We need a cart that drives itself and carries totes of small parts between our stores and the assembly lines. People push trolleys all day for that now. We'll run the carts ourselves and our own fitters will repair them with ordinary hand tools. Plan on 200 a year.

It needs a flat deck for 100 kg. Our totes are 300 x 200 and 310 x 190 mm, and two of the first and one of the second must stand side by side. Nobody will centre the load: all of it may end up at one end or along one side. Keep the cart within 950 mm long, 600 wide and 1.65 m high, and under 80 kg empty. It has to turn round in a 1.4 m aisle, do at least 1 m/s on the level, climb 1:20 ramps fully loaded and cross 5 mm door sills. One charge has to last an 8-hour shift, with the cart moving about three fifths of the time, and one person must be able to swap the battery. It works indoors, in the dry, at 5 to 35 °C.

It shares the aisles with people, so it has to stop by itself for anyone in its way, whether it drives forward, backs up or turns. ISO 3691-4 applies. I want a stop button within reach on either side and at the touchscreen, which people use standing, so put that between 0.8 and 1.1 m up. Stacks up to 1.3 m high move around every day, so it can't rely on what stands near the floor to know where it is. Trolleys will bump into it. When one breaks down in an aisle, one person has to be able to roll it away.

---

**Turning in the aisle, gripping on the ramp**

I budget 70 kg empty, so 170 kg loaded. With 2% rolling resistance the level takes 170 × 9.81 × 0.02 = 33 N. A 1:20 ramp adds 83 N and a start at 0.5 m/s² another 85 N, about 200 N in all.

Two driven wheels at different speeds steer without a steering gear. If their axle sat at the rear castors, the screen's corner would sweep a circle of 1.54 m, too much for the aisle. With the axle near mid-length the circle is about 0.93 m. That needs castors at both ends, and then the floor decides. At the foot of a 1:20 ramp the line between the castors passes 13 × 330/592 = 7 mm above the floor at the axle, so rigidly mounted drive wheels would hang in the air. Sprung castors would let a tall robot sway. So the frame stands rigidly on four castors, and each drive wheel rides on its own sprung arm.

The arm pivots 210 mm behind the axle and swings 3.5° each way, 13 mm at the tyre. Its spring gives 249 N at 135 mm from the pivot, which is 160 N at the tyre; the arm and its drive add about 40 N. The tyre therefore presses with 200 N whatever the load. Driving forward lifts the arm a little, because the pivot is 58 mm high: at a friction of 0.6 each tyre passes 0.6 × 200/(1 + 0.6 × 58/210) = 103 N, or 206 N for both. That is only 3% above the 200 N, on an assumed friction; with less grip the robot starts more slowly.

Those 200 N ask 7.5 N m a wheel. A 0.48 N m motor through a 20:1 planetary gearbox at 85% gives 8.2 N m, and 3000 rpm becomes 1.18 m/s on a 150 mm wheel. The tyre slips long before the gearbox's 25 N m. Motor, gearbox, brake and encoder lie in line with the wheel, and the two sets end 10 mm apart in the middle.

The wheel has its own shaft in two 6004 bearings, the outer one directly in the tyre's plane, so the gearbox carries no wheel load. An Oldham coupling with a bronze disc joins the two shafts; a rigid joint would make two sets of bearings fight over one line. Four M5 screws clamp bearing housing, arm and gearbox together, and holes in the wheel let a driver reach them. The arm is milled from 6061, since bores and faces on both sides must agree.

**A frame that a tall mast can stand on**

The frame is 25 × 25 × 3 steel tube on 6 mm floor plates, welded in a jig, which suits 200 a year. Plates and lugs are laser-cut, and threads that must meet other pieces are cut after welding. The front floor alone would give about 2 mm over a heavily loaded castor, so a sill runs along it on each side. If all 100 kg bore on one front deck post, the top rail would see 981 N × 0.148 m = 145 N m, about 91 MPa against 235.

The deck is a 6 mm aluminium plate on six posts, under a thermoformed ABS cover and a loose mat. Its top has room for the three totes.

To find its way over 1.3 m stacks the robot needs a scanner above them, so a mast carries one with its beam at 1465 mm. The screen hangs on the same mast, centred at 930 mm. The lower part is a welded steel column. The empty robot tips before this bends: 206 N at the screen puts 135 N m on the foot, about 11 MPa. The upper part is an aluminium tube of 1.2 kg; in steel it would weigh 3.5 kg, at the worst height.

**Seeing people, taking knocks**

A safety scanner hangs upside down in a slot across the nose, with its beam at 155 mm. Another hangs under the lid and looks out to the rear and flanks through the gap below the deck, at 286 mm. A safety controller picks their fields from the wheels' speed and direction. At full speed a stop at 1 m/s² takes 0.7 m, plus 0.15 m for 0.13 s of response; the field reaches 1 m ahead. Depth cameras in the skirt and below the screen help the computer but aren't part of the safety function. Stop buttons sit on the screen's pod and on both sides of the mast, 1020 mm up; on the hood's flanks they'd be less than 255 mm up, and a standing person would have to stoop. Each side button is fixed in a 3 mm steel plate, which the mast's three screws on that side clamp over an opening, so it comes out without reaching into the mast.

The white skin is thermoformed ABS. At this volume that suits large shells, provided every wall leans for release. The holes in the hood's flange are 9 mm for M6 screws: over 15 °C its 698 mm between end screws grow about 0.9 mm, and the holes allow 1.5 each way. The skirt below the slot stands on rubber posts and gives 1.5 mm before it meets a 6 mm steel bumper. Steel ribs help keep the hood's sides off the wheels. The pod and the mast's foot cover need bosses inside, so they are moulded; the cover is two like halves from one mould. The light lenses are printed.

**A shift's energy, and getting at things**

Standing takes an estimated 70 W and driving 62 W more: 8 × 70 + 4.8 × 62 = 858 Wh. A 1024 Wh lithium iron phosphate battery weighs 9.3 kg. Lead-acid at 35 Wh/kg would weigh 29 kg and push the robot to 90 kg. The battery lies behind the axle, where it balances the mast, and pulls out through a rear hatch after four hatch screws and two clamp bolts.

Cables from the arms have slack loops, and most of them pass grommets in the electronics plate. The mast's cables run inside the column; only the top scanner's short lead shows.

Assembly runs upward: frame, bumper, castors, the bench-built drive arms, power gear and electronics, skirt, slot scanner, hood, mast, lid, deck. Motors, gearboxes, castors, scanners, screen and battery are bought; the control board is ours.

**Against the brief**

- Size: met, 841 × 542 × 1485 mm over pod and skirt, against 950 × 600 × 1650. Mass: met on the 70 kg estimate against 80, to be weighed.
- Load: met at one end or along one side, standing on the level. A pair of castors lifts only when the load's centre passes 338 mm forward, 362 back or 209 sideways, and a stack flush with the mat's edge stays inside that. Braking, above all down a ramp, shifts this balance, so how high a stack may be has to be worked out. All 100 kg in one stack on a corner can put more than 90 kg on a castor rated for 80, so castors for 130 kg must be found that fit: all four together carry 170 − 400/9.81 = 129 kg.
- Totes: met, as the three cover 401 × 519 mm of a 508 × 650 mm mat. Deck sag over the rear scanner is to be tested: I estimate 1.4 mm, and the gap is 2.5.
- Turning: met if it stands within 0.1 m of the aisle's middle, as the guarded circle is 1.2 m.
- Speed: met, 1.18 m/s against 1.
- Ramp: met on a dry floor. At its foot the tyres still pass 174 N, and steady climbing needs 116.
- Sills: missed from standstill. The front castors against a 5 mm step need about 420 N, and the tyres pass 206. Crossing at speed is to be tested; a robot that stops against a sill must back off first. A question to the buyer: may 100 mm wedges turn the sills into 1:20 ramps?
- Shift: met with a new battery on estimated consumption, at 84% of the charge. Once age or cold takes more than the other 16% it falls short, so when to replace it has to be worked out.
- Screen height and view over stacks: met, 930 mm within 800 to 1100, and 1465 mm over 1300.
- Stop buttons: met, at the screen and on both sides. The mast's buttons are 0.36 m from the flank beside the axle; from the tail's corner it's 0.71 m, an arm's length and a short step. They are pressed sideways, though, and with the castors swung inward a steady push of 70 × 9.81 × 0.162/1.02 = 109 N there topples an empty robot. A hard blow on a side button is to be tested; if it tips the robot, these buttons must be turned so that they are pressed downward.
- Trolley knocks: to be tested, above all where the ABS has no steel close behind it. The pod leads the skirt by about 80 mm, so a tall trolley meets it first, where 206 N tips an empty robot. A guard or a longer stance must be worked out.
- Stopping for people, and ISO 3691-4: missed for anyone lying behind or beside it, otherwise to be tested and assessed. The rear beam misses anything below 286 mm, and the bumper has no contact switch. Safety scanning as low as the nose's must cover tail and flanks; its place has to be worked out.
- Temperature: met for the hood's growth; electronics heat is to be tested.
- Repairs: hand tools suffice, except for the wheel bearings and the arms' bushes, which are pressed in. Spare hubs and arms must be stocked with them fitted. One person can swap the battery. Changing a drive wheel, though, means taking off the deck, the mast's foot cover and the lid and lifting the hood first. That is the price of a closed hood.
- Rolling it away: not shown yet, as the drag of motors and gearboxes adds to the 33 N of rolling and must be measured. A selector at the hatch releases the brakes electrically while the battery holds some charge. Missed with a flat one, so the brakes need a hand release at the hatch. Like the selector, it must keep the drives off until the brakes can close again. About 86 N on the screen of an empty robot starts to lift the front castors, so it's pulled low instead. An M8 eye bolt goes through the hatch into a steel block under the floor, 70 mm up, and a 1.2 m bar is pinned to its eye. Bolt and bar, which aren't in the model yet, are to hang wherever the robots are charged.
- Volume: the processes are chosen for 200 a year, but the hours and tools they take are still to be worked out.

Next:

1. Add the low scanning, stronger castors, hand release, pull bar with its eye bolt, and the guard or longer stance to the model below, which has none of them; its release waits for all of these, and for the tests, the sums and the assessment named above.
2. Ask about the wedges before release, as a start against a sill stays missed without them. Stock the spares; that doesn't delay release.

design.py (build123d, millimetres) builds the pieces and their assembly, and ends with product, the parts list, where each made piece names the folder of its shop programs. Its other words: bodies: what moves as one, the first standing still; joins: how the copies of a body hold; joints: a tree, each at 0 in the pose drawn; stops: copies that meet at the end of a range; couples: gears, screws, belts and cables; rolls: how it runs on the floor; springs: their two ends; cables: drawn only; order: each copy with the way it comes from, and how far; show: about six seconds of the product at work; along: threaded on before the wire is fixed; carries: the load of its use; yearly: how many are made in a year; spec: the ratings, loads, sizes and flows of such a product; drives: what moves each axis; tools: tool points with their payload; unit: two parts of one bought reducer or screw. Part 1 of 4:

FILE: design.py
"""Tote-carrying mobile robot with a mast. The origin lies on the floor under the drive axle; the front is -y."""

import math

from build123d import *


SIDES = (-1, 1)
CLEAR = {3: 3.4, 4: 4.5, 5: 5.5, 6: 6.6, 8: 9}  # clearance holes, ISO 273 medium
PITCH = {2: 0.4, 3: 0.5, 4: 0.7, 5: 0.8, 6: 1, 8: 1.25}
CLINCH = {3: (4.2, 6.3, 1.5), 4: (5.4, 7.9, 2), 6: (8.7, 11, 4)}  # self-clinching nuts: shank, body and its height
SINK = {3: 6.9, 4: 9.2, 6: 13.5}  # countersinks, ISO 10642
SHEET, BEND_R = 2, 2  # all folded pieces
FAR = 600  # beyond the robot

# Body
HALF_W, CORNER_R, BOW_R = 267, 80, 1800
FRONT_Y, SKIRT_FRONT_Y = -373, -376  # the skirt and its bumper lead
REAR_Y = 372  # a flat rear wall
SKIRT_Z, BUMPER_Z, SLOT_LOW, SLOT_HIGH, SHOULDER_Z, TOP_Z = 40, 68, 119, 174, 255, 272
SHELL, SHOULDER_IN = 3, 5
DRAFT = 1.1  # the walls lean so that they leave the forming tool
SLOT_END, SLOT_BACK = -65, -130
SEAM = 0.2
BODY_SEAM, TRIM_R = 3, 1.5  # hood and skirt part at the slot's rear crease, by twice the skirt's travel
SLOPE_IN = 47
RIDGE_LOW, VALLEY_LOW, RIDGE_HIGH = (181, -361), (148, -320), (165, -318)  # the scoops beside the camera
PROW_X, PROW_LOW_Y, PROW_HIGH_Y = 85, -351, -339
CREASE_Y, CREASE_Z, RISER_X = -107, 92, 195  # the facets at the slot's ends
EYE_W, EYE_H, EYE_Z, EYE_T = 84, 22, 98, 2
EYE_SEAT, EYE_LEDGE = 1.5, 2.5  # the rebate in which the mask lies
EYE_HOLES, EYE_WINDOW = ((-31, 0, 12), (7, 3, 4), (7, -3, 4), (31, 0, 12)), (-4, 9, 14)  # place and size of each lens, and of the projector's window
FLANGE_X, FLANGE_FRONT, FLANGE_REAR = 238, -335, 341  # the hood's top opening
FLOAT_HOLE = 9  # in the hood's flange, so that it can shift on the frame and with the heat
LENS_X, LENS_FRONT_Y, LENS_REAR_Y = 135, -243, 240
LENS_DEEP, LENS_RIB, LENS_TONGUE = 20, 2, 6
HATCH_W, HATCH_SIDE, HATCH_LAP = 330, 210, 22  # a notch in the hood's rear wall, kept low under the lenses
HATCH_STEP_W, HATCH_HIGH = 182, 235  # its middle steps up for the battery
RELIEF_D, RELIEFS = 20, [(side * (HATCH_W / 2 - 3), HATCH_SIDE - 3) for side in SIDES]  # drilled corners, in which its saw cuts end
STEP_D, STEPS = 36, [(side * HATCH_STEP_W / 2, HATCH_HIGH - 14) for side in SIDES]  # drilled likewise; they pass the battery's corners
HATCH_SCREWS = [(side * (HATCH_W / 2 + 12), z) for side in SIDES for z in (70, 180)]
INLET_X, INLET_Z, RELEASE_Z = 140, 180, 125  # isolator and charge socket, brake release
ISOLATOR_HOLE, SOCKET_HOLE = 22.5, 20.5
INLET_W, INLET_T, FINGER_SLOT = 52, 4, (50, 42)  # their plates, and the openings in the hatch behind which they lie
LID_T, LID_NOTCH_R = 3, 5
LID_X, LID_SIDE_YS, LID_END_X, LID_FRONT_Y, LID_REAR_Y = 249, (-200, 8, 216), 110, -346, 352
LID_SCREWS = [(side * LID_X, y) for side in SIDES for y in LID_SIDE_YS] + [(side * LID_END_X, y) for y in (LID_FRONT_Y, LID_REAR_Y) for side in SIDES]
NUT_PLATE = (30, 12, 6)
DECK_LOW, DECK_Z, DECK_HALF_W, DECK_FRONT, DECK_REAR, DECK_R, DECK_EDGE = 297, 317, 267, -363, 366, 70, 11
DECK_DRAFT, DECK_T, DECK_PLATE_IN = 6, 6, 13
TAPE_W, TAPE_T, TAPE_YS, TAPE_PITCH, TAPES = 25, 0.5, (-255, 305), 150, 4  # foam tape, on which the deck cover can grow with the heat
DECK_PLATE_TOP = DECK_Z - SHELL - TAPE_T
MAT_HALF_W, MAT_FRONT, MAT_REAR, MAT_T = 254, -298, 352, 3

# Mast
MAST_Y, UPPER_W, UPPER_D, UPPER_LOW, UPPER_TOP = -319, 148, 48, 817, 1395
SLEEVE_PLAY, SLEEVE_ROOM, UPPER_R = 0.5, 0.6, 3  # each side across, where a shim fills it, and fore and aft
SHIM_W, SHIM_END = 16, 9
COLUMN_W, COLUMN_D = UPPER_W - 2 * (SHEET + SLEEVE_PLAY), UPPER_D - 2 * (SHEET + SLEEVE_ROOM)
COLUMN_FRONT, COLUMN_BACK = MAST_Y - COLUMN_D / 2, MAST_Y + COLUMN_D / 2
COLUMN_TOP, COLUMN_LEAD_IN = 938, (4, 10)  # inside the upper mast
KNEE_Z, CHIN_ANGLE, LIP_Y, NECK_Y, NECK_Z = 740, 45, -450, -369, 814
SLEEVE_SCREWS = [(-331, 826 + k * 48) for k in range(3)]
WINDOW_W, WINDOW_H, WINDOW_AT, WINDOW_LAP = 117, 39, 126, 4  # WINDOW_AT: up the chin from the knee
COVER_W, COVER_D, COVER_TOP, COVER_WALL = 152, 94, 316, 2.5
COVER_H, COVER_SCREW, COVER_BOSS = COVER_TOP - TOP_Z, (43, 37), 9
MOULD_DRAFT = 0.75  # pod and foot cover taper so that they leave their moulds
TAPER = math.tan(math.radians(MOULD_DRAFT))
FOOT_W, FOOT_D, FOOT_T, FOOT_BOLT = 145, 87, 8, (58, 33)
GUSSET, GUSSET_X, CABLE_WAY = (17, 30, 4), 22, (100, 30, 6)
POD_W, POD_H, POD_D, POD_R, POD_WALL, POD_EDGE = 188, 155, 42, 18, 2.5, 1.5
POD_Y, POD_Z, POD_LEAN = -422, 934, 30  # its top edge stands nearly 4 off the upper mast
POD_SCREW, POD_BOSS, POD_RIB, INSERT = (84, 61), 8, (1.8, 24), (4, 6)
POD_PLAY, BUTTON_RIB_X, TIE_SLOT = 0.6, 15, (6, 3)
GLASS_W, GLASS_H, GLASS_T, GLASS_V, ACTIVE_W, ACTIVE_H = 180, 102, 2, -5, 143, 80
SCREEN_BODY = (160, 88, 10)
BUTTON_X, BUTTON_BACK, BUTTON_HOLE = 40, 20, 16.2  # the lugs on all the buttons' tabs pass behind the screen
CAP_T, PERCH_W, PERCH_D, PERCH_T, PERCH_GAP, PERCH_POST = 4, 134, 44, 3, 8, (56, 14)
SCANNER_W, SCANNER_BASE, SCANNER_HEAD, SCANNER_D = 58, 40, 38, (43, 39)
SCANNER_SCREW, SCANNER_Y, SCANNER_LOW = (20, 15), -326, 136
LEAD_OUT, LEAD_AT, LEAD_SLOT = (17, 7), (-43, 11), 12  # where the cable leaves a scanner's side, and where it passes the top one's plate
LEAD_HOLE, LEAD_HOLE_AT = 20, (-41, 7)  # in the mast's cap; an Ethernet plug passes it
STOP_HEAD, STOP_HEAD_H, STOP_RISE, START_RISE = 23, 12, 21, 10
STOP_Z, STOP_PLATE, STOP_WAY = 1020, (40, 3), 28  # the side buttons' height, their plates' width and thickness, and the mast's openings behind them

# Totes: length, width, height, and the rib over the stacking foot
YELLOW_TOTE, GREEN_TOTE = (300, 200, 100, 14), (310, 190, 150, 0)
YELLOW_AT, GREEN_AT = [(-117, -130), (84, -130)], (-4, 144)

# Welded frame
TUBE, TUBE_WALL, TUBE_R, VENT, TUBE_WAY = 25, 3, 4, 4, 16
FLOOR_Z, FLOOR_T, LUG_T, MAST_SEAT_T = 80, 6, 6, 10
FLOOR_TOP, RAIL_Z = FLOOR_Z + FLOOR_T, TOP_Z - TUBE / 2
RAIL_X, BAY_Y, FRONT_CROSS_Y, RAIL_FRONT, SILL_L = 180, 110, -262, -325, 165
REAR_POST_Y = 3 * BAY_Y  # two bays of one length
RAIL_REAR = REAR_POST_Y + TUBE / 2
RAIL_IN, RAIL_OUT, BAY_EDGE, SILL_Z = RAIL_X - TUBE / 2, RAIL_X + TUBE / 2, BAY_Y - TUBE / 2, FLOOR_TOP + TUBE / 2
BRIDGE_Z = 140  # underside of the rails over the arms
POST_L = TOP_Z - TUBE - FLOOR_TOP
FLOOR_HALF_W, FRONT_FLOOR_Y, EAR_R, REAR_FLOOR_Y = 220, -290, 7.5, 362
RIB_Y, RIB_W, RIB_LOW, HOOD_PLAY = 58, 18, 135, 1.5  # ribs that back the hood's sides; the wheel comes off below them
TAB, TAB_PLAY = 14, 0.2  # tabs that place the pivot lugs in the floor
SEAT_FRONT, TONGUE_FRONT, TONGUE_W = -332, -362, 144  # the mast's seat
TOW_BLOCK, TOW_HOLE = 20, 12  # for the pull bar's eye bolt, and its way through the hatch
LUG_L, LUG_W, LUG_REACH = 34, 30, 20
PANEL_LUG_Y, HANGER_LUG_Y = 75, -160
SIDE_LUG_REACH, FRONT_LUG_REACH, HOOD_LUG_END = LID_X - RAIL_OUT, SEAT_FRONT - LID_FRONT_Y, 7  # the hood's flange lies on these lugs
REAR_CROSS_Y = LID_REAR_Y - SIDE_LUG_REACH - TUBE / 2
DECK_POST_D, DECK_POST_THREAD, DECK_POST_YS, DECK_PILOT = 18, 14, (-270, 15, 300), (10, 3)
DECK_POSTS = [(side * RAIL_X, y) for side in SIDES for y in DECK_POST_YS]
DECK_POST_L = DECK_PLATE_TOP - DECK_T - TOP_Z

# Steel bumper inside the skirt's band
BAR_Z, BAR_W, BAR_REAR, BAR_TONGUE, CASTOR_ROOM = 56, 25, -100, 30, 104
BAR_FRONT_BOLT, BAR_SIDE_BOLTS, BAR_SPACER = (85, -270), ((207, -215), (207, BAR_REAR - BAR_TONGUE / 2)), (20, 5)
BAR_BOLTS = [(side * x, y) for side in SIDES for x, y in (BAR_FRONT_BOLT, *BAR_SIDE_BOLTS)]
BAR_TOP = BAR_Z + FLOOR_T

# Fittings in the nose
HANGERS = [(side * x, y) for x, y in ((110, -305), (RAIL_OUT + LUG_REACH, HANGER_LUG_Y)) for side in SIDES]
CEILING_TOP, CEILING_REAR, CEILING_IN = SLOT_HIGH + SHEET, -124, 4
HANGER_AF, HANGER_THREAD, HANGER_L = 10, 14, TOP_Z - MAST_SEAT_T - CEILING_TOP
SKIRT_POSTS, SKIRT_PROPS = ([(side * 115, y) for side in SIDES for y in ys] for ys in ((-235, -160), (-278,)))
SKIRT_POST_D, SKIRT_POST_L, SKIRT_HOLE, SKIRT_WASHER = 15, SLOT_LOW - SHELL - FLOOR_TOP, 5, (12, 4.3, 1)  # rubber posts, on which the skirt gives until it meets the bumper
SCANNER_TOP = SCANNER_LOW + SCANNER_BASE + SCANNER_HEAD
HAT_X, HAT_FOOT, HAT_W, HAT_SCREW = 38, 24, 56, (53, 16)  # scanner bracket
CAMERA, CAMERA_Y, CAMERA_PITCH = (90, 24, 24), -336, 45  # size, front face, screws
CAMERA_BACK, BRACKET_W, BRACKET_FOOT = CAMERA_Y + CAMERA[2], 60, 82
CAMERA_SCREWS = [(side * 18, -240) for side in SIDES]
SPEAKER_AT, SPEAKER_CUT, SPEAKER_PITCH = (-50, -190), 37, 33
CHIN_CAMERA, CHIN_CAMERA_AT, CHIN_CAMERA_IN, CHIN_SCREW = (80, 18, 20), 117, 6.5, (58, -50)
THROAT_W, THROAT_TOP = 100, 12  # opening in the pod's back

# The rear scanner hangs under the lid and looks out through the gap below the deck, to the rear and along both flanks
REAR_SCANNER_Y, REAR_SCANNER_HOLE = 62, 46
REAR_SCANNER_Z = (TOP_Z + LID_T + DECK_LOW) / 2 - SCANNER_HEAD / 2 - SCANNER_BASE  # its beam lies in the middle of that gap

# Castors
CASTOR_X, CASTOR_YS, CASTOR_D, CASTOR_W, CASTOR_TRAIL = 187, (-287, 305), 63, 22, 25
CASTOR_PLATE, CASTOR_HOLES, CASTOR_T = 60, 48, 2.5
CASTOR_HUB, CASTOR_AXLE, CASTOR_RACE, CASTOR_RACE_H = 26, 8, 44, 8
CASTORS = [(side * CASTOR_X, y) for y in CASTOR_YS for side in SIDES]

# Drive line, measured outward from the robot's middle
WHEEL_D, WHEEL_W, WHEEL_X, TREAD_T, RIM_T = 150, 40, 220, 7.5, 5
AXLE_Z, RIM_D, WHEEL_IN, WHEEL_OUT = WHEEL_D / 2, WHEEL_D - 2 * TREAD_T, WHEEL_X - WHEEL_W / 2, WHEEL_X + WHEEL_W / 2
RATIO, MOTOR_NM, MOTOR_RPM, EFFICIENCY = 20, 0.48, 3000, 0.85
FRAME60, SPIGOT_D, SPIGOT_L, BOLT_CIRCLE = 60, 50, 3, 70  # 60 mm servo flange
# The frame stands on its four castors. Each drive wheel rides on an arm, ahead of the pivot, and a spring presses it down:
# with the arm's own weight, 200 N at the tyre whatever the load, and 145 to 255 N over the whole swing.
ARM_T, ARM_HALF, PIVOT_Y, PIVOT_Z, ARM_R = 24, 35, 210, 58, 8
ARM_IN, ARM_OUT = RAIL_X - ARM_T / 2, RAIL_X + ARM_T / 2
WAIST_YS, WAIST_LOW, WAIST_Z, HEEL_Y, HEEL_Z, ARM_END = (54, 100), 50, 71, 135, 43, PIVOT_Y + 15
SWING = 3.5  # degrees each way: the tyre follows a floor that lies 13 mm above or below the castors
SPRING_Y, SPRING_D, SPRING_WIRE, SPRING_COILS, SPRING_FREE = 75, 28, 3.5, 10, 87  # 10.4 N/mm
SEAT_D, SEAT_T, SEAT_SPIGOT, SEAT_PILOT, SEAT_BORE = 30, 3, (20, 6), (16, 3), 12  # both ends of the spring lie on such a seat
SPRING_Z, SEAT_SINK = WAIST_Z + SEAT_T, SEAT_PILOT[1] + 0.5
SPRING_L = BRIDGE_Z - SEAT_T - SPRING_Z
STEM, STEM_THREAD, DROOP_HOLE, DROOP_BOLT_L = (14, TUBE + 4), 14, 11, 140  # the upper seat's stem passes through the bridge and holds the droop bolt
BUMP_D, BUMP_L, BUMP_STUD = 20, 15, 10
GEARBOX_L, MOTOR_L, MOTOR_FLANGE, BRAKE_L, BRAKE_PCD, ENCODER_L = 52, 72, 6, 25, 40, 14
MOTOR_FACE = ARM_IN - GEARBOX_L
MOTOR_BACK = MOTOR_FACE - MOTOR_L
BRAKE_BACK = MOTOR_BACK - BRAKE_L
OUTPUT_D, OUTPUT_L, OUTPUT_KEY = 14, 22, (5, 16, 2)  # key: width, length, height above the shaft
BEARING_D, BEARING_OD, BEARING_W, SPACER_D, SPACER_L = 20, 42, 12, 27, 7  # 6004
BEARING_XS = [ARM_OUT + 3 + k * (BEARING_W + SPACER_L) for k in range(2)]
CLIP_X, CLIP_GROOVE = BEARING_XS[1] + BEARING_W, (44.5, 1.85)  # DIN 472
HUB_X, HUB_D, HUB_L, ACCESS_D = CLIP_X + SPACER_L, 40, 20, 12
HOUSING_D, HOUSING_END, HOUSING_FLANGE, HOUSING_FLANGE_T, HOUSING_THROAT = 54, HUB_X - 1, 82, 6, 36
COUPLING_D, COUPLING_BOSS, COUPLING_T, COUPLING_L, COUPLING_X = 46, 24, 4, 16, ARM_IN + 4  # Oldham coupling between gearbox and wheel shaft
DOG_W, DOG_H, DOG_PLAY, DISC_BORE, DISC_T, DISC_FLOAT = 8, 4, 0.04, 31, 8, 0.4  # the disc floats by so much on each side
DOG_LEAD_IN, SLOT_LEAD_IN, DOG_LEAD_X = 0.8, 0.3, 14.5  # chamfers; the hub's begin clear of its boss
DISC_X = COUPLING_X + COUPLING_T + DISC_FLOAT
SHAFT_FACE, SHAFT_NECK, SHAFT_RECESS = DISC_X + DISC_T + DISC_FLOAT, 34, COUPLING_BOSS + 2
SHAFT_START, SHAFT_END, SHAFT_THREAD = SHAFT_FACE - DOG_H, HUB_X + HUB_L - 0.5, 20
RIM_GROOVE, RIM_GROOVE_XS = (4, 2), (WHEEL_X - 10, WHEEL_X + 10)  # they key the tread to the rim
WHEEL_KEY, WHEEL_KEY_X = (6, 14, 3.5, 2.8), HUB_X + HUB_L / 2  # DIN 6885: width, length, depth in shaft and hub
WASHER_D, WASHER_T = 30, 5
LEAD_IN, PRESS, SLIP = 0.5, 0.01, 0.03  # chamfers; interference (bearing seats k5 and K7) and clearance on a diameter
PIN_D, PIN_GROOVE, PIN_END, BUSH_OD, BUSH_FLANGE, BUSH_L = 12, (11.5, 1.1), 2, 14, 1, 12
LUG_GAP, PIVOT_LUG_W, PIVOT_LUG_T, SET_SCREW = ARM_T + 2 * BUSH_FLANGE + 0.6, 35, 8, (4, 10)
PIN_GRIP = LUG_GAP + 2 * PIVOT_LUG_T + 0.6  # between the circlips

# Electrics
BATTERY, BATTERY_Y = (200, 210, 138), 228
BATTERY_Z, BATTERY_BACK = FLOOR_TOP + SHEET, BATTERY_Y + BATTERY[1] / 2
BATTERY_TOP = BATTERY_Z + BATTERY[2]
TRAY_SIDE, TRAY_PLAY, TRAY_YS, CLAMP_W, CLAMP_LIP, CLAMP_FOOT, PAD_T = 30, 3, (133, REAR_FLOOR_Y), 120, 45, 26, 3.5
HANDLE, HANDLE_BAR, FLOOR_CUT = (14, 32, 106), 8, (150, 140)  # the battery's bow handle: width, reach and height
CLAMP_SCREWS = [(side * 40, BATTERY_BACK + 16) for side in SIDES]
MOUNT_H, MOUNT_STUD = 20, 18
MOUNTS = [(side * (RAIL_IN - LUG_REACH), end * PANEL_LUG_Y) for side in SIDES for end in SIDES]
PANEL_Z, PANEL_HALF_W, PANEL_FRONT, PANEL_REAR = BRIDGE_Z + TUBE + MOUNT_H, 162, -140, 94
PANEL_TOP = PANEL_Z + SHEET
GROMMET_HOLE, GROMMETS = 30, [(14, -56), (14, 10)]
BOARD, BOARD_AT, BOARD_LIFT, BOARD_HOLES = (120, 86, 1.6), (-72, 45), 10, (110, 76)
BOARD_PLUGS = {
    **{name: (x, 33) for name, x in (("supply", -44), ("relay", -29), ("release", -14), ("permit", 14), ("battery", 28))},
    **{name: (x, -35) for name, x in (("left lights", -44), ("right lights", -30), ("serial", -14), ("left brake", 11), ("right brake", 27), ("bus", 42))},
}
# Each bought box: place, size over its feet, screw spacing, and its sockets on top
FOOT_PAD, SOCKET_H = 2, 8
DRIVER = ((88, 15), (96, 150, 31), (60, 140), {"plus": (34, 52), "minus": (18, 52), "safety": (-30, 52), "left motor": (-30, 10), "right motor": (-30, -6), "bus": (-30, -24), "left encoder": (-30, -40), "right encoder": (-30, -56)})
COMPUTER = ((-72, -72), (110, 126, 42), (80, 116), {})
COMPUTER_ROWS = {32: ("top scanner", "screen", "chin camera", "speaker"), 16: ("serial", "slot scanner", "power", "skirt camera")}
COMPUTER_PORTS = {name: (18 * k - 27, z) for z, row in COMPUTER_ROWS.items() for k, name in enumerate(row)}  # on its front face, which looks into the empty nose
CONVERTER = ((88, -100), (96, 70, 28), (60, 60), {"plus": (34, 14), "minus": (34, -14), "24 V": (-34, 14), "12 V": (-34, -14)})
FUSE = ((132, 332), (44, 50, 26), (0, 40), {"in": (14, 0), "drives": (0, 0), "controls": (-14, 0)})
PRECHARGE = ((124, 250), (28, 34, 12), (0, 26), {"in": (7, 0), "out": (-7, 0)})
CONTACTOR = ((136, 204), (44, 52, 52), (0, 42), {"in": (12, 0), "out": (0, 0), "coil": (-14, 0)})
CONTACTORS = [CONTACTOR, ((136, 150), *CONTACTOR[1:])]
DIN_AT, DIN_RAIL, DIN_SCREWS = (-136, 182), (60, 35, 7.5), 30  # EN 60715
END_BRACKET = (6, 44, 28)  # one on each side keeps the safety relay from sliding along the rail
RELAY_ROWS = {
    -15: ("slot scanner", "reset", "loop in", "loop out", "charger"),
    0: ("left encoder", "board", "permit", "spare", "release"),
    15: ("right encoder", "rear scanner", "driver", "coil 2", "coil 1"),
}
RELAY = (DIN_AT, (45, 99, 114), None, {name: (x, 18 * k - 36) for x, row in RELAY_ROWS.items() for k, name in enumerate(row)})
BATTERY_PLUG, BATTERY_PLUGS = (14, 11), {"plus": (80, 118), "minus": (80, 93), "charge": (-80, 118), "data": (-80, 93), "release": (-80, 68)}  # on its rear face, behind the hatch


def slab(xs, ys, zs, mode=Mode.ADD):
    """A box between two values on each axis."""
    with Locations((sum(xs) / 2, sum(ys) / 2, sum(zs) / 2)):
        Box(*(abs(b - a) for a, b in (xs, ys, zs)), mode=mode)


def patch(xs, ys, radius=0, mode=Mode.ADD):
    """A rectangle between two values on each axis of a sketch."""
    size = [abs(b - a) for a, b in (xs, ys)]
    with Locations((sum(xs) / 2, sum(ys) / 2)):
        RectangleRounded(*size, radius, mode=mode) if radius else Rectangle(*size, mode=mode)


def rod(d, z0, z1, at=((0, 0),), mode=Mode.ADD):
    with Locations(*[(x, y, (z0 + z1) / 2) for x, y in at]):
        Cylinder(d / 2, abs(z1 - z0), mode=mode)


def bore(d, z0, z1, at=((0, 0),)):
    rod(d, z0, z1, at, Mode.SUBTRACT)


def hexagon(af, z0, z1, mode=Mode.ADD):
    with BuildSketch(Plane.XY.offset(z0)) as flats:
        RegularPolygon(af / 2, 6, major_radius=False)
    extrude(flats.sketch, z1 - z0, mode=mode)


def holes(d, at):
    with Locations(*at):
        Circle(d / 2, mode=Mode.SUBTRACT)


def tie_slots(at):
    with Locations(*at):
        SlotOverall(*TIE_SLOT, rotation=90, mode=Mode.SUBTRACT)


def countersunk(places, top, size=6, turn=(0, 0, 0)):
    with Locations(*[Location((x, y, top), turn) for x, y in places]):
        CounterSinkHole(CLEAR[size] / 2, SINK[size] / 2, counter_sink_angle=90)


def span(size, middle=0):
    return middle - size / 2, middle + size / 2


def grid(across, along, about=(0, 0)):
    """The corners of a rectangle, or the ends of a line."""
    return sorted({(about[0] + i * across / 2, about[1] + j * along / 2) for i in SIDES for j in SIDES})


def ring(d, count, start):
    return [(d / 2 * math.cos(a), d / 2 * math.sin(a)) for a in (math.radians(start + 360 * k / count) for k in range(count))]


def half_section(points):
    """The section of a round piece, from corners given as diameter and height."""
    with BuildSketch(Plane.XZ) as section:
        Polygon(*[(d / 2, z) for d, z in points], align=None)
    return section.sketch


def folded(points, plane):
    """The section of a folded sheet that lies to the left of a line through the points."""
    near = [Vector(p) for p in points]
    ways = [(b - a).normalized() for a, b in zip(near, near[1:])]
    lefts = [Vector(-w.Y, w.X) for w in ways]
    far = [p + (m + n) * (SHEET / (1 + m.dot(n))) for p, m, n in zip(near, lefts[:1] + lefts, lefts + lefts[-1:])]
    with BuildSketch(plane) as section:
        Polygon(*near, *far[::-1], align=None)
        for p, q, a, b in zip(near[1:], far[1:], ways, ways[1:]):
            outer, inner = (p, q) if a.cross(b).Z > 0 else (q, p)
            fillet(section.vertices().sort_by_distance(outer)[0], BEND_R + SHEET)
            fillet(section.vertices().sort_by_distance(inner)[0], BEND_R)
    return section.sketch


def plan(inset, z=0, front=FRONT_Y, rear=REAR_Y, half_w=HALF_W, corner=CORNER_R):
    """The body seen from above: a bowed front, straight sides and round corners."""
    side, r, bow, x = half_w - inset, corner - inset, BOW_R - inset, half_w - corner
    angle = math.asin(x / (BOW_R - corner))
    y = front + BOW_R - (BOW_R - corner) * math.cos(angle)
    tx, ty = bow * math.sin(angle), front + BOW_R - bow * math.cos(angle)
    with BuildSketch(Plane.XY.offset(z)) as outline:
        with BuildLine():
            ThreePointArc((-tx, ty), (0, front + inset), (tx, ty))
            RadiusArc((tx, ty), (side, y), -r)
            Line((side, y), (side, rear - corner))
            RadiusArc((side, rear - corner), (x, rear - inset), -r)
            Line((x, rear - inset), (-x, rear - inset))
            RadiusArc((-x, rear - inset), (-side, rear - corner), -r)
            Line((-side, rear - corner), (-side, y))
            RadiusArc((-side, y), (-tx, ty), -r)
        make_face()
    return outline.sketch


def lean(z):
    """How far the body's wall lies inside its plan at a height."""
    return (z - SHOULDER_Z) * math.tan(math.radians(DRAFT))


def inside_hood(z):
    """How far from the middle the frame may reach at a height."""
    return HALF_W - lean(z) - SHELL - HOOD_PLAY


def shouldered(wall, low, knee, top, step, **outline):
    """A drafted wall that turns inward at the knee, by step at the top; with wall, the room inside it."""
    slope, draft = step / (top - knee), math.tan(math.radians(DRAFT))
    inset = wall * math.hypot(1, slope)
    turn = knee - (inset - wall) / (slope - draft)
    rows = [(lean(low) + wall, low), (lean(turn) + wall, turn), (lean(knee) + step - slope * wall + inset, top - wall)]
    with BuildPart() as body:
        loft([plan(*row, **outline) for row in rows], ruled=True)
    return body.part


def facet(a, b, c, outward):
    normal = (Vector(b) - Vector(a)).cross(Vector(c) - Vector(a)).normalized()
    return Vector(a), normal if normal.dot(Vector(outward)) > 0 else -normal


def faceted(facets, wall, xs, ys, zs):
    """A block cut back to the facets and to their mirror images, each moved in by wall."""
    with BuildPart() as block:
        slab(xs, ys, zs)
        for point, normal in facets:
            for side in SIDES if abs(normal.X) > 1e-6 else (1,):
                p, n = (Vector(side * v.X, v.Y, v.Z) for v in (point, normal))
                split(bisect_by=Plane(p - n * wall, z_dir=n), keep=Keep.BOTTOM)
    return block.part


REAR_WALL = Plane((0, REAR_Y - lean(0), 0), (-1, 0, 0), (0, 1, math.tan(math.radians(DRAFT))))
PROW_PANEL = Plane((0, PROW_LOW_Y + (PROW_HIGH_Y - PROW_LOW_Y) * (EYE_Z - BUMPER_Z) / (SLOT_LOW - BUMPER_Z), EYE_Z), (1, 0, 0), (0, BUMPER_Z - SLOT_LOW, PROW_HIGH_Y - PROW_LOW_Y))
POD = Plane((0, POD_Y, POD_Z), (1, 0, 0), (0, -math.cos(math.radians(POD_LEAN)), math.sin(math.radians(POD_LEAN))))
CHIN = Plane((0, COLUMN_FRONT, KNEE_Z), (1, 0, 0), (0, -math.cos(math.radians(CHIN_ANGLE)), -math.sin(math.radians(CHIN_ANGLE))))
LIP_Z = KNEE_Z + (COLUMN_FRONT - LIP_Y) / math.tan(math.radians(CHIN_ANGLE))
FOOT_TOP = TOP_Z + FOOT_T
MAST_NOTCH = span(COVER_W + 3), (-FAR, MAST_Y + COVER_D / 2 + 1.5)
LENS_CORNERS = {"front left": ((-FAR, -LENS_X), (-FAR, LENS_FRONT_Y)), "front right": ((LENS_X, FAR), (-FAR, LENS_FRONT_Y)), "rear": ((LENS_X, FAR), (LENS_REAR_Y, FAR))}
FOOT_NOTCH = span(FOOT_W + 2), (MAST_Y - FOOT_D / 2 - 1, 0)


def beside(plane, v, w):
    """The y and z of a point of the pod's or the chin's plane."""
    point = plane.from_local_coords((0, v, w))
    return point.Y, point.Z


# Covers


def hood_body(wall=0, low=SKIRT_Z):
    with BuildPart() as body:
        add(shouldered(wall, low, SHOULDER_Z, TOP_Z, SHOULDER_IN))
        fillet(body.faces().sort_by(Axis.Z)[-1].edges(), SHELL - 1 if wall else SHELL)
    return body.part


REAR_HOLES = ((CLEAR[6], HATCH_SCREWS), (RELIEF_D, RELIEFS), (STEP_D, STEPS))


def make_hood():
    with BuildPart() as hood:
        add(hood_body())
        add(hood_body(SHELL, SKIRT_Z - 1), mode=Mode.SUBTRACT)
        with BuildSketch(Plane.YZ) as mouth:  # the scanner slot and the skirt's room
            patch((-FAR, SLOT_END), (0, SLOT_HIGH))
            fillet(mouth.vertices().group_by(Axis.X)[-1].sort_by(Axis.Y)[-1], TRIM_R)
        extrude(amount=FAR, both=True, mode=Mode.SUBTRACT)
        with BuildSketch(Plane.XY.offset(TOP_Z)):
            patch(span(2 * FLANGE_X), (FLANGE_FRONT, FLANGE_REAR), 4)
            patch(*FOOT_NOTCH, 4)
            with Locations(*LID_SCREWS):
                Circle(FLOAT_HOLE / 2)
        extrude(amount=-SHELL, mode=Mode.SUBTRACT)
        for side in SIDES:
            for ys in ((-FAR, LENS_FRONT_Y), (LENS_REAR_Y, FAR)):
                slab((side * LENS_X, side * FAR), ys, (SHOULDER_Z, FAR), Mode.SUBTRACT)
        with BuildSketch(Plane.XZ.offset(-REAR_Y)):  # the way to battery, fuses and switches
            patch(span(HATCH_W), (0, HATCH_SIDE))
            patch(span(HATCH_STEP_W), (0, HATCH_HIGH))
            for d, at in REAR_HOLES:
                with Locations(*at):
                    Circle(d / 2)
        extrude(amount=3 * SHELL, both=True, mode=Mode.SUBTRACT)
    return hood.part


def skirt_body(wall=0, low=SKIRT_Z):
    """The bumper with its sloping top, the scoops and prow round the camera, and the riser that ends the slot."""
    rear, top = SLOT_END + 30, SLOT_HIGH + 8
    side_at = lambda z: HALF_W - lean(z)
    slope_at = lambda z: side_at(BUMPER_Z) - SLOPE_IN * (z - BUMPER_Z) / (SLOT_LOW - BUMPER_Z)
    apex, heel = (side_at(SLOT_HIGH), SLOT_END, SLOT_HIGH), (side_at(BUMPER_Z), SLOT_END - 3, BUMPER_Z)
    crease, corner, back = (slope_at(CREASE_Z), CREASE_Y, CREASE_Z), (slope_at(SLOT_LOW), SLOT_BACK, SLOT_LOW), (RISER_X, SLOT_BACK + 2, SLOT_HIGH)
    riser = [
        facet(apex, heel, (side_at(BUMPER_Z), 0, BUMPER_Z), (1, 0, 0)),
        facet(apex, heel, crease, (1, 0, 0)),
        facet(apex, crease, corner, (1, 0, 0)),
        facet(apex, corner, back, (1, 0, 0)),
        facet(corner, back, (0, SLOT_BACK, SLOT_LOW), (0, -1, 0)),
    ]
    valley, prow_low, prow_high = (*VALLEY_LOW, BUMPER_Z), (PROW_X, PROW_LOW_Y, BUMPER_Z), (PROW_X, PROW_HIGH_Y, SLOT_LOW)
    scoop = [facet((*RIDGE_LOW, BUMPER_Z), valley, (*RIDGE_HIGH, SLOT_LOW), (1, 0, 0))]
    prow = [facet(prow_low, prow_high, (0, PROW_LOW_Y, BUMPER_Z), (0, -1, 0)), facet(prow_low, prow_high, valley, (0, -1, 0))]
    with BuildPart() as body:
        add(shouldered(wall, low, BUMPER_Z, SLOT_LOW, SLOPE_IN, front=SKIRT_FRONT_Y))
        slab(span(FAR), (rear, FAR), span(FAR), Mode.SUBTRACT)
        add(faceted(scoop, -wall, span(FAR), (-FAR, -295), (BUMPER_Z - wall, top)), mode=Mode.SUBTRACT)
        add(faceted(prow, wall, span(2 * RIDGE_LOW[0]), (-FAR, -280), (BUMPER_Z - 2 * SHELL, SLOT_LOW - wall)))
        add(faceted(riser, wall, span(FAR), (2 * SLOT_BACK, rear), (BUMPER_Z - 2 * SHELL, top)))
    return body.part


def skirt_room():
    """The room inside the skirt, rounded where the hot sheet is drawn over a crease."""
    with BuildPart() as room:
        add(skirt_body(SHELL, SKIRT_Z - 1))
        creases = room.edges().filter_by(GeomType.LINE).filter_by_position(Axis.X, -RIDGE_LOW[0], RIDGE_LOW[0])
        ledge = creases.filter_by_position(Axis.Z, *span(1, BUMPER_Z - SHELL))
        valleys = [creases.sort_by_distance((side * VALLEY_LOW[0], VALLEY_LOW[1], CREASE_Z))[0] for side in SIDES]
        fillet(ledge + valleys, SHELL - 1)
        fillet(room.edges().sort_by_distance((0, SLOT_BACK, SLOT_LOW))[0], SHELL - 0.5)
    return room.part


def make_skirt():
    with BuildPart() as skirt:
        add(skirt_body())
        add(skirt_room(), mode=Mode.SUBTRACT)
        slab(span(FAR), (-FAR, SLOT_END - BODY_SEAM), (0, SLOT_HIGH - TRIM_R), Mode.INTERSECT)
        with BuildSketch(PROW_PANEL):
            SlotOverall(EYE_W + 2 * SEAM, EYE_H + 2 * SEAM)
        extrude(amount=-EYE_SEAT, mode=Mode.SUBTRACT)
        with BuildSketch(PROW_PANEL):
            SlotOverall(EYE_W - 2 * EYE_LEDGE, EYE_H - 2 * EYE_LEDGE)
        extrude(amount=-2 * SHELL, mode=Mode.SUBTRACT)
        bore(SKIRT_HOLE, SLOT_LOW - SHELL, SLOT_LOW, SKIRT_POSTS)
    return skirt.part


def make_camera_mask():
    """Black acrylic that passes infrared, as the chin window does."""
    with BuildPart() as mask:
        with BuildSketch():
            SlotOverall(EYE_W, EYE_H)
            for x, y, d in EYE_HOLES:
                holes(d, [(x, y)])
            patch(span(EYE_WINDOW[1], EYE_WINDOW[0]), span(EYE_WINDOW[2]), 1.5, Mode.SUBTRACT)
        extrude(amount=EYE_T)
    return mask.part


def band(outer, inner, z0, z1):
    """A wall that follows the body's plan between two insets."""
    with BuildPart() as wall:
        extrude(plan(outer, z0), z1 - z0)
        extrude(plan(inner, z0), z1 - z0, mode=Mode.SUBTRACT)
    return wall.part


def make_lens(corner):
    shelf = SHOULDER_Z + LENS_RIB
    with BuildPart() as lens:
        loft([plan(0, SHOULDER_Z), plan(SHOULDER_IN, TOP_Z)], ruled=True)
        loft([plan(SHELL + 0.6, shelf), plan(SHOULDER_IN + SHELL, TOP_Z)], ruled=True, mode=Mode.SUBTRACT)
        extrude(plan(LENS_DEEP, SHOULDER_Z), LENS_RIB, mode=Mode.SUBTRACT)
        add(band(LENS_DEEP - LENS_RIB, LENS_DEEP, shelf, TOP_Z - SHELL))  # carries the light strip
        add(band(SHELL + 0.3, SHELL + 0.3 + LENS_RIB, SHOULDER_Z - LENS_TONGUE, SHOULDER_Z))  # locates it in the hood
        slab(*([v + math.copysign(SEAM, v) for v in limits] for limits in LENS_CORNERS[corner]), (0, FAR), Mode.INTERSECT)
    return lens.part


def make_nut_plate():
    with BuildPart() as plate:
        with BuildSketch():
            RectangleRounded(*NUT_PLATE[:2], 3)
            holes(6, [(0, 0)])
        extrude(amount=NUT_PLATE[2])
    return plate.part


def make_hatch():
    with BuildPart() as hatch:
        with BuildSketch():
            patch(span(HATCH_W + 2 * HATCH_LAP), (SKIRT_Z, HATCH_HIGH + 10), 8)
            holes(CLEAR[6], HATCH_SCREWS)
            holes(TOW_HOLE, [(0, FLOOR_Z - TOW_BLOCK / 2)])
            with Locations(*grid(2 * INLET_X, 0, (0, INLET_Z)), (INLET_X, RELEASE_Z)):
                SlotOverall(*FINGER_SLOT, mode=Mode.SUBTRACT)
            with Locations((0, HATCH_HIGH - 40)), GridLocations(90, 12, 2, 5):  # vents
                SlotOverall(70, 4, mode=Mode.SUBTRACT)
        extrude(amount=SHEET)
    return hatch.part


def make_lid():
    with BuildPart() as lid:
        with BuildSketch() as outline:
            add(plan(SHOULDER_IN))
            patch(*MAST_NOTCH, mode=Mode.SUBTRACT)
            fillet(outline.vertices().group_by(Axis.Y)[0], LID_NOTCH_R)
            holes(REAR_SCANNER_HOLE, [(0, REAR_SCANNER_Y)])
            holes(CLINCH[4][0], REAR_HAT_SCREWS)
            holes(CLEAR[6], LID_SCREWS)
            holes(DECK_POST_D + 10, DECK_POSTS)
        extrude(amount=LID_T)
    return lid.part


def deck_plan(inset, z=0):
    return plan(inset, z, DECK_FRONT, DECK_REAR, DECK_HALF_W, DECK_R)


def deck_body(wall=0, low=DECK_LOW):
    with BuildPart() as body:
        loft([deck_plan(wall + (z - DECK_LOW) * math.tan(math.radians(DECK_DRAFT)), z) for z in (low, DECK_Z - wall)], ruled=True)
        fillet(body.faces().sort_by(Axis.Z)[-1].edges(), DECK_EDGE - wall)
    return body.part


DECK_SCREW_HOLE, NOTCH_R = 16, 4


def make_deck_cover():
    with BuildPart() as cover:
        add(deck_body())
        add(deck_body(SHELL, DECK_LOW - 1), mode=Mode.SUBTRACT)
        with BuildSketch():
            patch(*MAST_NOTCH, NOTCH_R)
        extrude(amount=FAR, mode=Mode.SUBTRACT)
        bore(DECK_SCREW_HOLE, DECK_LOW, DECK_Z, DECK_POSTS)  # under the mat
    return cover.part


def make_deck_plate():
    with BuildPart() as plate:
        with BuildSketch():
            add(deck_plan(DECK_PLATE_IN))
            patch(span(COVER_W + 10), (-FAR, MAST_NOTCH[1][1] + 4), 4, Mode.SUBTRACT)
        extrude(amount=DECK_T)
        countersunk(DECK_POSTS, DECK_T)
    return plate.part


def make_deck_tape():
    with BuildPart() as tape:
        slab(span(TAPE_W), TAPE_YS, (0, TAPE_T))
    return tape.part


def make_mat():
    with BuildPart() as mat:
        with BuildSketch():
            patch(span(2 * MAT_HALF_W), (MAT_FRONT, MAT_REAR), 40)
            patch(*MAST_NOTCH, 3, Mode.SUBTRACT)
        extrude(amount=MAT_T)
    return mat.part


# Mast


def pod_back_at(y):
    """The height of the pod's back at a y."""
    y0, z0 = beside(POD, 0, -POD_D)
    return z0 + (y - y0) / math.tan(math.radians(POD_LEAN))


POD_HEEL = beside(POD, -POD_H / 2 - 0.5, -POD_D)
LIP_TOP = POD_HEEL[1] + (POD_HEEL[0] - LIP_Y) * math.tan(math.radians(POD_LEAN))


def make_column():
    """The mast's back and sides in one channel."""
    half, edge, (back, down) = COLUMN_W / 2, COLUMN_FRONT + 1, COLUMN_LEAD_IN
    with BuildPart() as column:
        extrude(folded([(half, -FAR), (half, COLUMN_BACK), (-half, COLUMN_BACK), (-half, -FAR)], Plane.XY), COLUMN_TOP, dir=(0, 0, 1))
        with BuildSketch(Plane.YZ) as side:
            Polygon((0, FOOT_TOP), (0, COLUMN_TOP), (edge + back, COLUMN_TOP), (edge, COLUMN_TOP - down), (edge, NECK_Z), (COLUMN_FRONT, NECK_Z), (COLUMN_FRONT, FOOT_TOP), align=None)
            holes(CLINCH[6][0], SLEEVE_SCREWS)
        extrude(amount=FAR, both=True, mode=Mode.INTERSECT)
    return column.part


def make_neck_cheek():
    """It carries the column's side forward to the pod; the weld between them is ground flush."""
    with BuildPart() as cheek:
        with BuildSketch() as side:
            Polygon((COLUMN_FRONT, NECK_Z), (NECK_Y, NECK_Z), (NECK_Y, pod_back_at(NECK_Y)), POD_HEEL, (LIP_Y, LIP_TOP), (LIP_Y, LIP_Z), (COLUMN_FRONT, KNEE_Z), align=None)
            for corner, radius in (((LIP_Y, LIP_Z), BEND_R + SHEET), ((NECK_Y, NECK_Z), BEND_R)):
                fillet(side.vertices().sort_by_distance(corner)[0], radius)
        extrude(amount=SHEET)
    return cheek.part


def make_column_front():
    with BuildPart() as front:
        extrude(folded([(LIP_Y, LIP_TOP - 1.5), (LIP_Y, LIP_Z), (COLUMN_FRONT, KNEE_Z), (COLUMN_FRONT, FOOT_TOP)], Plane.YZ), COLUMN_W / 2 - SHEET, both=True)
        with BuildSketch(CHIN):
            patch(span(WINDOW_W), span(WINDOW_H, WINDOW_AT), 4)
        extrude(amount=-SHEET, mode=Mode.SUBTRACT)
    return front.part


def make_neck_back():
    with BuildPart() as back:
        extrude(folded([(COLUMN_FRONT, NECK_Z), (NECK_Y, NECK_Z), (NECK_Y, pod_back_at(NECK_Y - SHEET))], Plane.YZ), COLUMN_W / 2 - SHEET, both=True)
    return back.part


def make_chin_window():
    with BuildPart() as window:
        with BuildSketch():
            RectangleRounded(WINDOW_W + 2 * WINDOW_LAP, WINDOW_H + 2 * WINDOW_LAP, 4)
        extrude(amount=SHEET)
    return window.part


POD_SCREWS = grid(2 * POD_SCREW[0], 2 * POD_SCREW[1])
CHIN_SCREWS = grid(2 * CHIN_SCREW[0], 0, (0, CHIN_SCREW[1]))


def make_pod_back():
    inset = POD_WALL + POD_PLAY
    with BuildPart() as back:
        with BuildSketch():
            RectangleRounded(POD_W - 2 * inset, POD_H - 2 * inset, POD_R - inset)
            patch(span(THROAT_W), (-FAR, THROAT_TOP), 8, Mode.SUBTRACT)
            holes(CLEAR[3], POD_SCREWS)
            holes(CLINCH[3][0], CHIN_SCREWS)
            tie_slots(grid(THROAT_W + 14, 20, (0, -10)))
        extrude(amount=SHEET)
    return back.part


BUTTON_SEATS = [Plane((side * BUTTON_X, POD_H / 2 - (POD_D - BUTTON_BACK) * TAPER, -BUTTON_BACK), (1, 0, 0), (0, 1, TAPER)) for side in SIDES]


def drafted(wide, long, radius, low, high, wall=0):
    """A moulded block that has its size at the rim and narrows upward; with wall, the room inside it."""
    with BuildPart() as block:
        for z in (low, high - wall):
            inset = wall + (z - low) * TAPER
            with BuildSketch(Plane.XY.offset(z)):
                patch(span(wide - 2 * inset), span(long - 2 * inset), max(radius - inset, wall / 2))
        loft(ruled=True)
        if wall:
            fillet(block.faces().sort_by(Axis.Z)[-1].edges(), 1)
    return block.part


def bosses(d, hole, tip, root, places):
    """Drafted hollow posts that hang from a moulding's top; d and hole are the sizes at the tip."""
    high = root - tip
    with Locations(*[(x, y, tip + high / 2) for x, y in places]):
        Cone(d / 2, d / 2 + high * TAPER, high)
        Cone(hole / 2, hole / 2 - high * TAPER, high, mode=Mode.SUBTRACT)


def pod_body(wall=0):
    return drafted(POD_W, POD_H, POD_R, -POD_D, 0, wall)


def make_pod():
    floor, tip = -GLASS_T - POD_WALL, SHEET - POD_D
    with BuildPart() as pod:
        add(pod_body())
        chamfer(pod.faces().sort_by(Axis.Z)[-1].edges(), POD_EDGE)
        add(pod_body(POD_WALL), mode=Mode.SUBTRACT)
        slab(span(POD_W - 2 * POD_WALL), span(GLASS_H + 2 * POD_WALL, GLASS_V), (floor, -POD_WALL))  # the screen's bed
        for x, y in POD_SCREWS:  # ribs that tie the bosses to the wall
            with BuildSketch(Plane.YZ.offset(x)):
                with Locations((y, -POD_WALL)):
                    Trapezoid(POD_RIB[0], POD_RIB[1], 90 - MOULD_DRAFT, align=(Align.CENTER, Align.MIN), rotation=180)
            extrude(amount=math.copysign(POD_W / 2 - POD_WALL + 0.5, x) - x)
        for x in [x for seat in BUTTON_SEATS for x in span(2 * BUTTON_RIB_X, seat.origin.X)]:  # ribs that take a blow on a button
            for z, thick, reach in ((-POD_WALL, POD_RIB[0], 12), (tip + 2, POD_RIB[0] / 2, 7)):
                with BuildSketch(Plane.XY.offset(z)):
                    patch(span(thick, x), (POD_H / 2 - reach, POD_H / 2 - POD_WALL + 0.5))
            loft(ruled=True)
        bosses(POD_BOSS, INSERT[0] - 0.1, tip, -POD_WALL, POD_SCREWS)
        bore(INSERT[0], tip, tip + INSERT[1] + 1, POD_SCREWS)
        with BuildSketch():
            patch(span(GLASS_W + 0.6), span(GLASS_H + 0.6, GLASS_V), 6.3)
        extrude(amount=-GLASS_T, mode=Mode.SUBTRACT)
        slab(span(SCREEN_BODY[0] + 1), span(SCREEN_BODY[1] + 1, GLASS_V), (floor, 0), Mode.SUBTRACT)
        with Locations(*[Plane(seat.origin, z_dir=(0, 1, 0)) for seat in BUTTON_SEATS]):
            Cylinder(BUTTON_HOLE / 2, 3 * POD_WALL, mode=Mode.SUBTRACT)
    return pod.part


def make_upper_mast():
    with BuildPart() as mast:
        with BuildSketch():
            RectangleRounded(UPPER_W, UPPER_D, UPPER_R)
            RectangleRounded(UPPER_W - 2 * SHEET, UPPER_D - 2 * SHEET, UPPER_R - SHEET, mode=Mode.SUBTRACT)
        extrude(amount=UPPER_TOP - UPPER_LOW)
        with Locations(*[Location((0, y - MAST_Y, z - UPPER_LOW), (0, 90, 0)) for y, z in SLEEVE_SCREWS]):
            Cylinder(CLEAR[6] / 2, UPPER_W, mode=Mode.SUBTRACT)
        with Locations(Location((0, 0, STOP_Z - UPPER_LOW), (0, 90, 0))):  # the side buttons' contacts pass here
            Cylinder(STOP_WAY / 2, UPPER_W, mode=Mode.SUBTRACT)
    return mast.part


def make_stop_plate():
    """It lies on the mast's side, under the screws, and carries a stop button above the screen."""
    wide, thick = STOP_PLATE
    with BuildPart() as plate:
        with BuildSketch():
            patch(span(wide, MAST_Y), (UPPER_LOW, STOP_Z + wide / 2), 5)
            holes(CLEAR[6], SLEEVE_SCREWS)
            holes(BUTTON_HOLE, [(MAST_Y, STOP_Z)])
        extrude(amount=thick)
    return plate.part


def make_mast_shim():
    """It is pushed up between column and upper mast, under the screws; 0.3, 0.5 or 0.8 thick, as the gap asks."""
    heights = [z - UPPER_LOW for _, z in SLEEVE_SCREWS]
    with BuildPart() as shim:
        with BuildSketch():
            patch(span(SHIM_W), (0, heights[-1] + SHIM_END), 3)
            holes(CLEAR[6], [(0, z) for z in heights])
        extrude(amount=SLEEVE_PLAY)
    return shim.part


PERCH_POSTS = grid(2 * PERCH_POST[0], 2 * PERCH_POST[1])
SCANNER_SCREWS = grid(2 * SCANNER_SCREW[0], 2 * SCANNER_SCREW[1])

def make_mast_cap():
    with BuildPart() as cap:
        with BuildSketch():
            RectangleRounded(UPPER_W - 2 * (SHEET + SEAM), UPPER_D - 2 * (SHEET + SEAM), 1.5)
            holes(3, PERCH_POSTS)
            holes(LEAD_HOLE, [LEAD_HOLE_AT])
        extrude(amount=CAP_T)
    return cap.part


def make_scanner_plate():
    with BuildPart() as plate:
        with BuildSketch():
            RectangleRounded(PERCH_W, PERCH_D, 3)
            with Locations((LEAD_AT[0], PERCH_D / 2)):  # the cable is laid in from the rear edge
                SlotCenterToCenter(PERCH_D - 2 * LEAD_AT[1], LEAD_SLOT, rotation=90, mode=Mode.SUBTRACT)
        extrude(amount=PERCH_T)
        countersunk(PERCH_POSTS, PERCH_T, 3)
        countersunk(SCANNER_SCREWS, 0, 3, (180, 0, 0))
    return plate.part


COVER_SCREWS = grid(2 * COVER_SCREW[0], 2 * COVER_SCREW[1])
FOOT_BOLTS = grid(2 * FOOT_BOLT[0], 2 * FOOT_BOLT[1])


def cover_body(wall=0):
    return drafted(COVER_W, COVER_D, 1.5, 0, COVER_H, wall)


def make_foot_cover():
    """One of two like halves that close round the column."""
    screws = [p for p in COVER_SCREWS if p[1] < 0]
    with BuildPart() as cover:
        add(cover_body())
        add(cover_body(COVER_WALL), mode=Mode.SUBTRACT)
        split(bisect_by=Plane((0, -SEAM / 2, COVER_H), z_dir=(0, 1, -TAPER)), keep=Keep.BOTTOM)
        bosses(COVER_BOSS, CLEAR[4] + 0.9, FOOT_T, COVER_H - COVER_WALL, screws)
        slab(span(COLUMN_W + 1.2), span(COLUMN_D + 1.2), (COVER_H - 2 * COVER_WALL, COVER_H), Mode.SUBTRACT)
        countersunk(screws, COVER_H, 4)
    return cover.part


def make_tote(length, width, height, foot_rib):
    """A stacking box with a flat rim and ribs at its corners; with foot_rib, a rib runs round it at that height."""
    rim, wall, low = 13, 2, foot_rib or 4
    with BuildPart() as tote:
        for inset, z0, z1 in [(rim - wall, 0, height), (0, height - 4, height), (4, height - 14, height)] + [(4, low, low + 3)] * bool(foot_rib):
            with BuildSketch(Plane.XY.offset(z0)):
                RectangleRounded(length - 2 * inset, width - 2 * inset, 24 - inset)
            extrude(amount=z1 - z0)
        for end in SIDES:
            for back in (28, 55):
                slab(span(3, end * (length / 2 - back)), span(width - 8), (low, height - 4))
            slab(span(length - 8), span(3, end * (width / 2 - 28)), (low, height - 4))
        with BuildSketch(Plane.XY.offset(wall)):
            RectangleRounded(length - 2 * rim, width - 2 * rim, 24 - rim)
        extrude(amount=height, mode=Mode.SUBTRACT)
    return tote.part


def make_mast_foot():
    with BuildPart() as foot:
        with BuildSketch():
            RectangleRounded(FOOT_W, FOOT_D, 3)
            RectangleRounded(*CABLE_WAY, mode=Mode.SUBTRACT)
            holes(CLEAR[8], FOOT_BOLTS)
            holes(4, COVER_SCREWS)
        extrude(amount=FOOT_T)
    return foot.part


def make_gusset():
    reach, high, thick = GUSSET
    with BuildPart() as gusset:
        with BuildSketch():
            Polygon((3, 0), (reach, 0), (reach, 4), (4, high), (0, high), (0, 3), align=None)
        extrude(amount=thick)
    return gusset.part


CHIN_SEAT = CHIN.offset(-CHIN_CAMERA_IN - CHIN_CAMERA[2])
CHIN_CAMERA_SCREWS = grid(CAMERA_PITCH, 0, (0, CHIN_CAMERA_AT))


def make_chin_bracket():
    """A tee: its arms lie on the pod's back, and its stem bends down behind the chin window."""
    seat, back, head = POD.offset(SHEET - POD_D), CHIN_SEAT.offset(-SHEET), CHIN_SCREW[1] + 7
    top, tip = beside(seat, head, 0), beside(back, CHIN_CAMERA_AT - 7, 0)
    knee = beside(seat, head - back.to_local_coords(Vector(0, *top)).Z / back.z_dir.dot(seat.y_dir), 0)
    with BuildPart() as bracket:
        extrude(folded([tip, knee, top], Plane.YZ), BRACKET_W / 2, both=True)
        with BuildSketch(seat):
            patch(span(2 * CHIN_SCREW[0] + 14), span(14, CHIN_SCREW[1]), 3)
            holes(CLEAR[3], CHIN_SCREWS)
        extrude(amount=SHEET)
        with BuildSketch(CHIN_SEAT):
            with Locations(*CHIN_CAMERA_SCREWS):
                Circle(CLEAR[3] / 2)
        extrude(amount=2 * SHEET, both=True, mode=Mode.SUBTRACT)
    return bracket.part


# Frame and the fittings in it


def frame_tube(length, *drillings):
    """Square tube. Each drilling gives a hole's size, its place along the tube, and whether it passes one wall or two."""
    with BuildPart() as tube:
        with BuildSketch():
            RectangleRounded(TUBE, TUBE, TUBE_R)
            RectangleRounded(TUBE - 2 * TUBE_WALL, TUBE - 2 * TUBE_WALL, TUBE_R - TUBE_WALL, mode=Mode.SUBTRACT)
        extrude(amount=length)
        for d, z, walls in drillings:
            with Locations(Plane((0, TUBE / 2, z), z_dir=(0, 1, 0))):
                Hole(d / 2, walls * TUBE / 2)
    return tube.part


POST_TUBE = POST_L, (VENT, POST_L / 2, 1)
SILL_TUBE = SILL_L, (VENT, SILL_L / 2, 1)
RAIL_TUBE = RAIL_REAR - RAIL_FRONT, *[(DECK_PILOT[0] + 0.2, y - RAIL_FRONT, 1) for y in DECK_POST_YS]  # the holes place the deck posts
CROSS_TUBE = 2 * RAIL_IN, (TUBE_WAY, RAIL_IN, 2)
BRIDGE_TUBE = 2 * BAY_EDGE, (6, BAY_EDGE, 1), (STEM[0], BAY_EDGE + SPRING_Y, 2)  # for the bump stop and the spring post


def make_post():
    return frame_tube(*POST_TUBE)


def make_sill():
    return frame_tube(*SILL_TUBE)


def make_top_rail():
    return frame_tube(*RAIL_TUBE)


def make_cross_tube():
    return frame_tube(*CROSS_TUBE)


def make_bridge():
    return frame_tube(*BRIDGE_TUBE)


def feet(*boxes):
    return [p for at, _, spacing, _ in boxes for p in grid(*spacing, at)]


CASTOR_BOLTS = [p for at in CASTORS for p in grid(CASTOR_HOLES, CASTOR_HOLES, at)]
SPEAKER_SCREWS = grid(SPEAKER_PITCH, SPEAKER_PITCH, SPEAKER_AT)
GEAR_SCREWS = feet(FUSE, PRECHARGE, *CONTACTORS)
RAIL_SCREWS = grid(DIN_SCREWS, 0, DIN_AT)
FRONT_FLOOR_TAPS = {8: BAR_BOLTS, 6: CASTOR_BOLTS[:8], 4: SKIRT_POSTS + SKIRT_PROPS + CAMERA_SCREWS, 3: SPEAKER_SCREWS}
REAR_FLOOR_TAPS = {6: CLAMP_SCREWS + CASTOR_BOLTS[8:], 4: GEAR_SCREWS + RAIL_SCREWS}
PIVOT_LUGS = [p for side in SIDES for p in grid(LUG_GAP + PIVOT_LUG_T, 0, (side * RAIL_X, PIVOT_Y))]


def make_front_floor():
    with BuildPart() as floor:
        with BuildSketch():
            patch(span(2 * FLOOR_HALF_W), (FRONT_FLOOR_Y, -BAY_EDGE), 3)
            with Locations(*CASTORS[:2]):
                RectangleRounded(CASTOR_HOLES + 2 * EAR_R, CASTOR_HOLES + 2 * EAR_R, EAR_R)
            holes(SPEAKER_CUT, [SPEAKER_AT])
            for d, at in FRONT_FLOOR_TAPS.items():
                holes(d, at)
        extrude(amount=FLOOR_T)
    return floor.part


def make_rear_floor():
    """Its edge backs the hood's sides and rear corners."""
    with BuildPart() as floor:
        with BuildSketch() as outline:
            patch(span(2 * inside_hood(FLOOR_TOP)), (BAY_EDGE, REAR_FLOOR_Y))
            fillet(outline.vertices().group_by(Axis.Y)[0], 6)
            fillet(outline.vertices().group_by(Axis.Y)[-1], CORNER_R - 10)
            patch(span(FLOOR_CUT[0]), span(FLOOR_CUT[1], BATTERY_Y), 12, Mode.SUBTRACT)
            with Locations(*PIVOT_LUGS):
                Rectangle(PIVOT_LUG_T + TAB_PLAY, TAB + TAB_PLAY, mode=Mode.SUBTRACT)
            for d, at in REAR_FLOOR_TAPS.items():
                holes(d, at)
        extrude(amount=FLOOR_T)
    return floor.part


def make_bumper():
    """It lies just inside the skirt's band, ahead of the hood and the slot's ceiling, and takes a knock to the front floor."""
    edge, (front_x, front_y) = HALF_W - inside_hood(BAR_TOP), BAR_FRONT_BOLT
    with BuildPart() as bumper:
        with BuildSketch():
            add(plan(edge, front=SKIRT_FRONT_Y))
            add(plan(edge + BAR_W, front=SKIRT_FRONT_Y), mode=Mode.SUBTRACT)
            for side in SIDES:
                patch(span(BAR_TONGUE, side * front_x), (SKIRT_FRONT_Y + BAR_W / 2, front_y + BAR_TONGUE / 2), 4)
                for x, y in BAR_SIDE_BOLTS:
                    patch((side * (x - BAR_TONGUE / 2), side * (HALF_W - BAR_W / 2)), span(BAR_TONGUE, y), 4)
            patch(span(FAR), (BAR_REAR, FAR), mode=Mode.SUBTRACT)
            holes(CASTOR_ROOM, CASTORS[:2])
            holes(CLEAR[8], BAR_BOLTS)
        extrude(amount=FLOOR_T)
    return bumper.part


def make_bumper_spacer():
    return make_ring(BAR_SPACER[0], BAR_SPACER[0] - 2 * BAR_SPACER[1], 0, FLOOR_Z - BAR_TOP)


MAST_BOLTS = [(x, MAST_Y + y) for x, y in FOOT_BOLTS]


def make_mast_seat():
    with BuildPart() as seat:
        with BuildSketch():
            patch(span(2 * RAIL_IN), (SEAT_FRONT, FRONT_CROSS_Y - TUBE / 2))
            patch(span(TONGUE_W), (TONGUE_FRONT, MAST_Y), 3)
            with Locations((0, MAST_Y)):
                RectangleRounded(*CABLE_WAY, mode=Mode.SUBTRACT)
            holes(8, MAST_BOLTS)
        extrude(amount=MAST_SEAT_T)
        countersunk(HANGERS[:2], MAST_SEAT_T)
    return seat.part


def lug(length, width, reach, hole):
    """A plate that is welded on at one end, reach from its hole, and is rounded at the other."""
    with BuildSketch() as outline:
        patch((-reach, length - reach), span(width))
        fillet(outline.vertices().group_by(Axis.X)[-1], length - reach - 2)
        holes(hole, [(0, 0)])
    return outline.sketch


def make_tapped_lug():
    with BuildPart() as plate:
        extrude(lug(LUG_L, LUG_W, LUG_REACH, 6), LUG_T)
    return plate.part
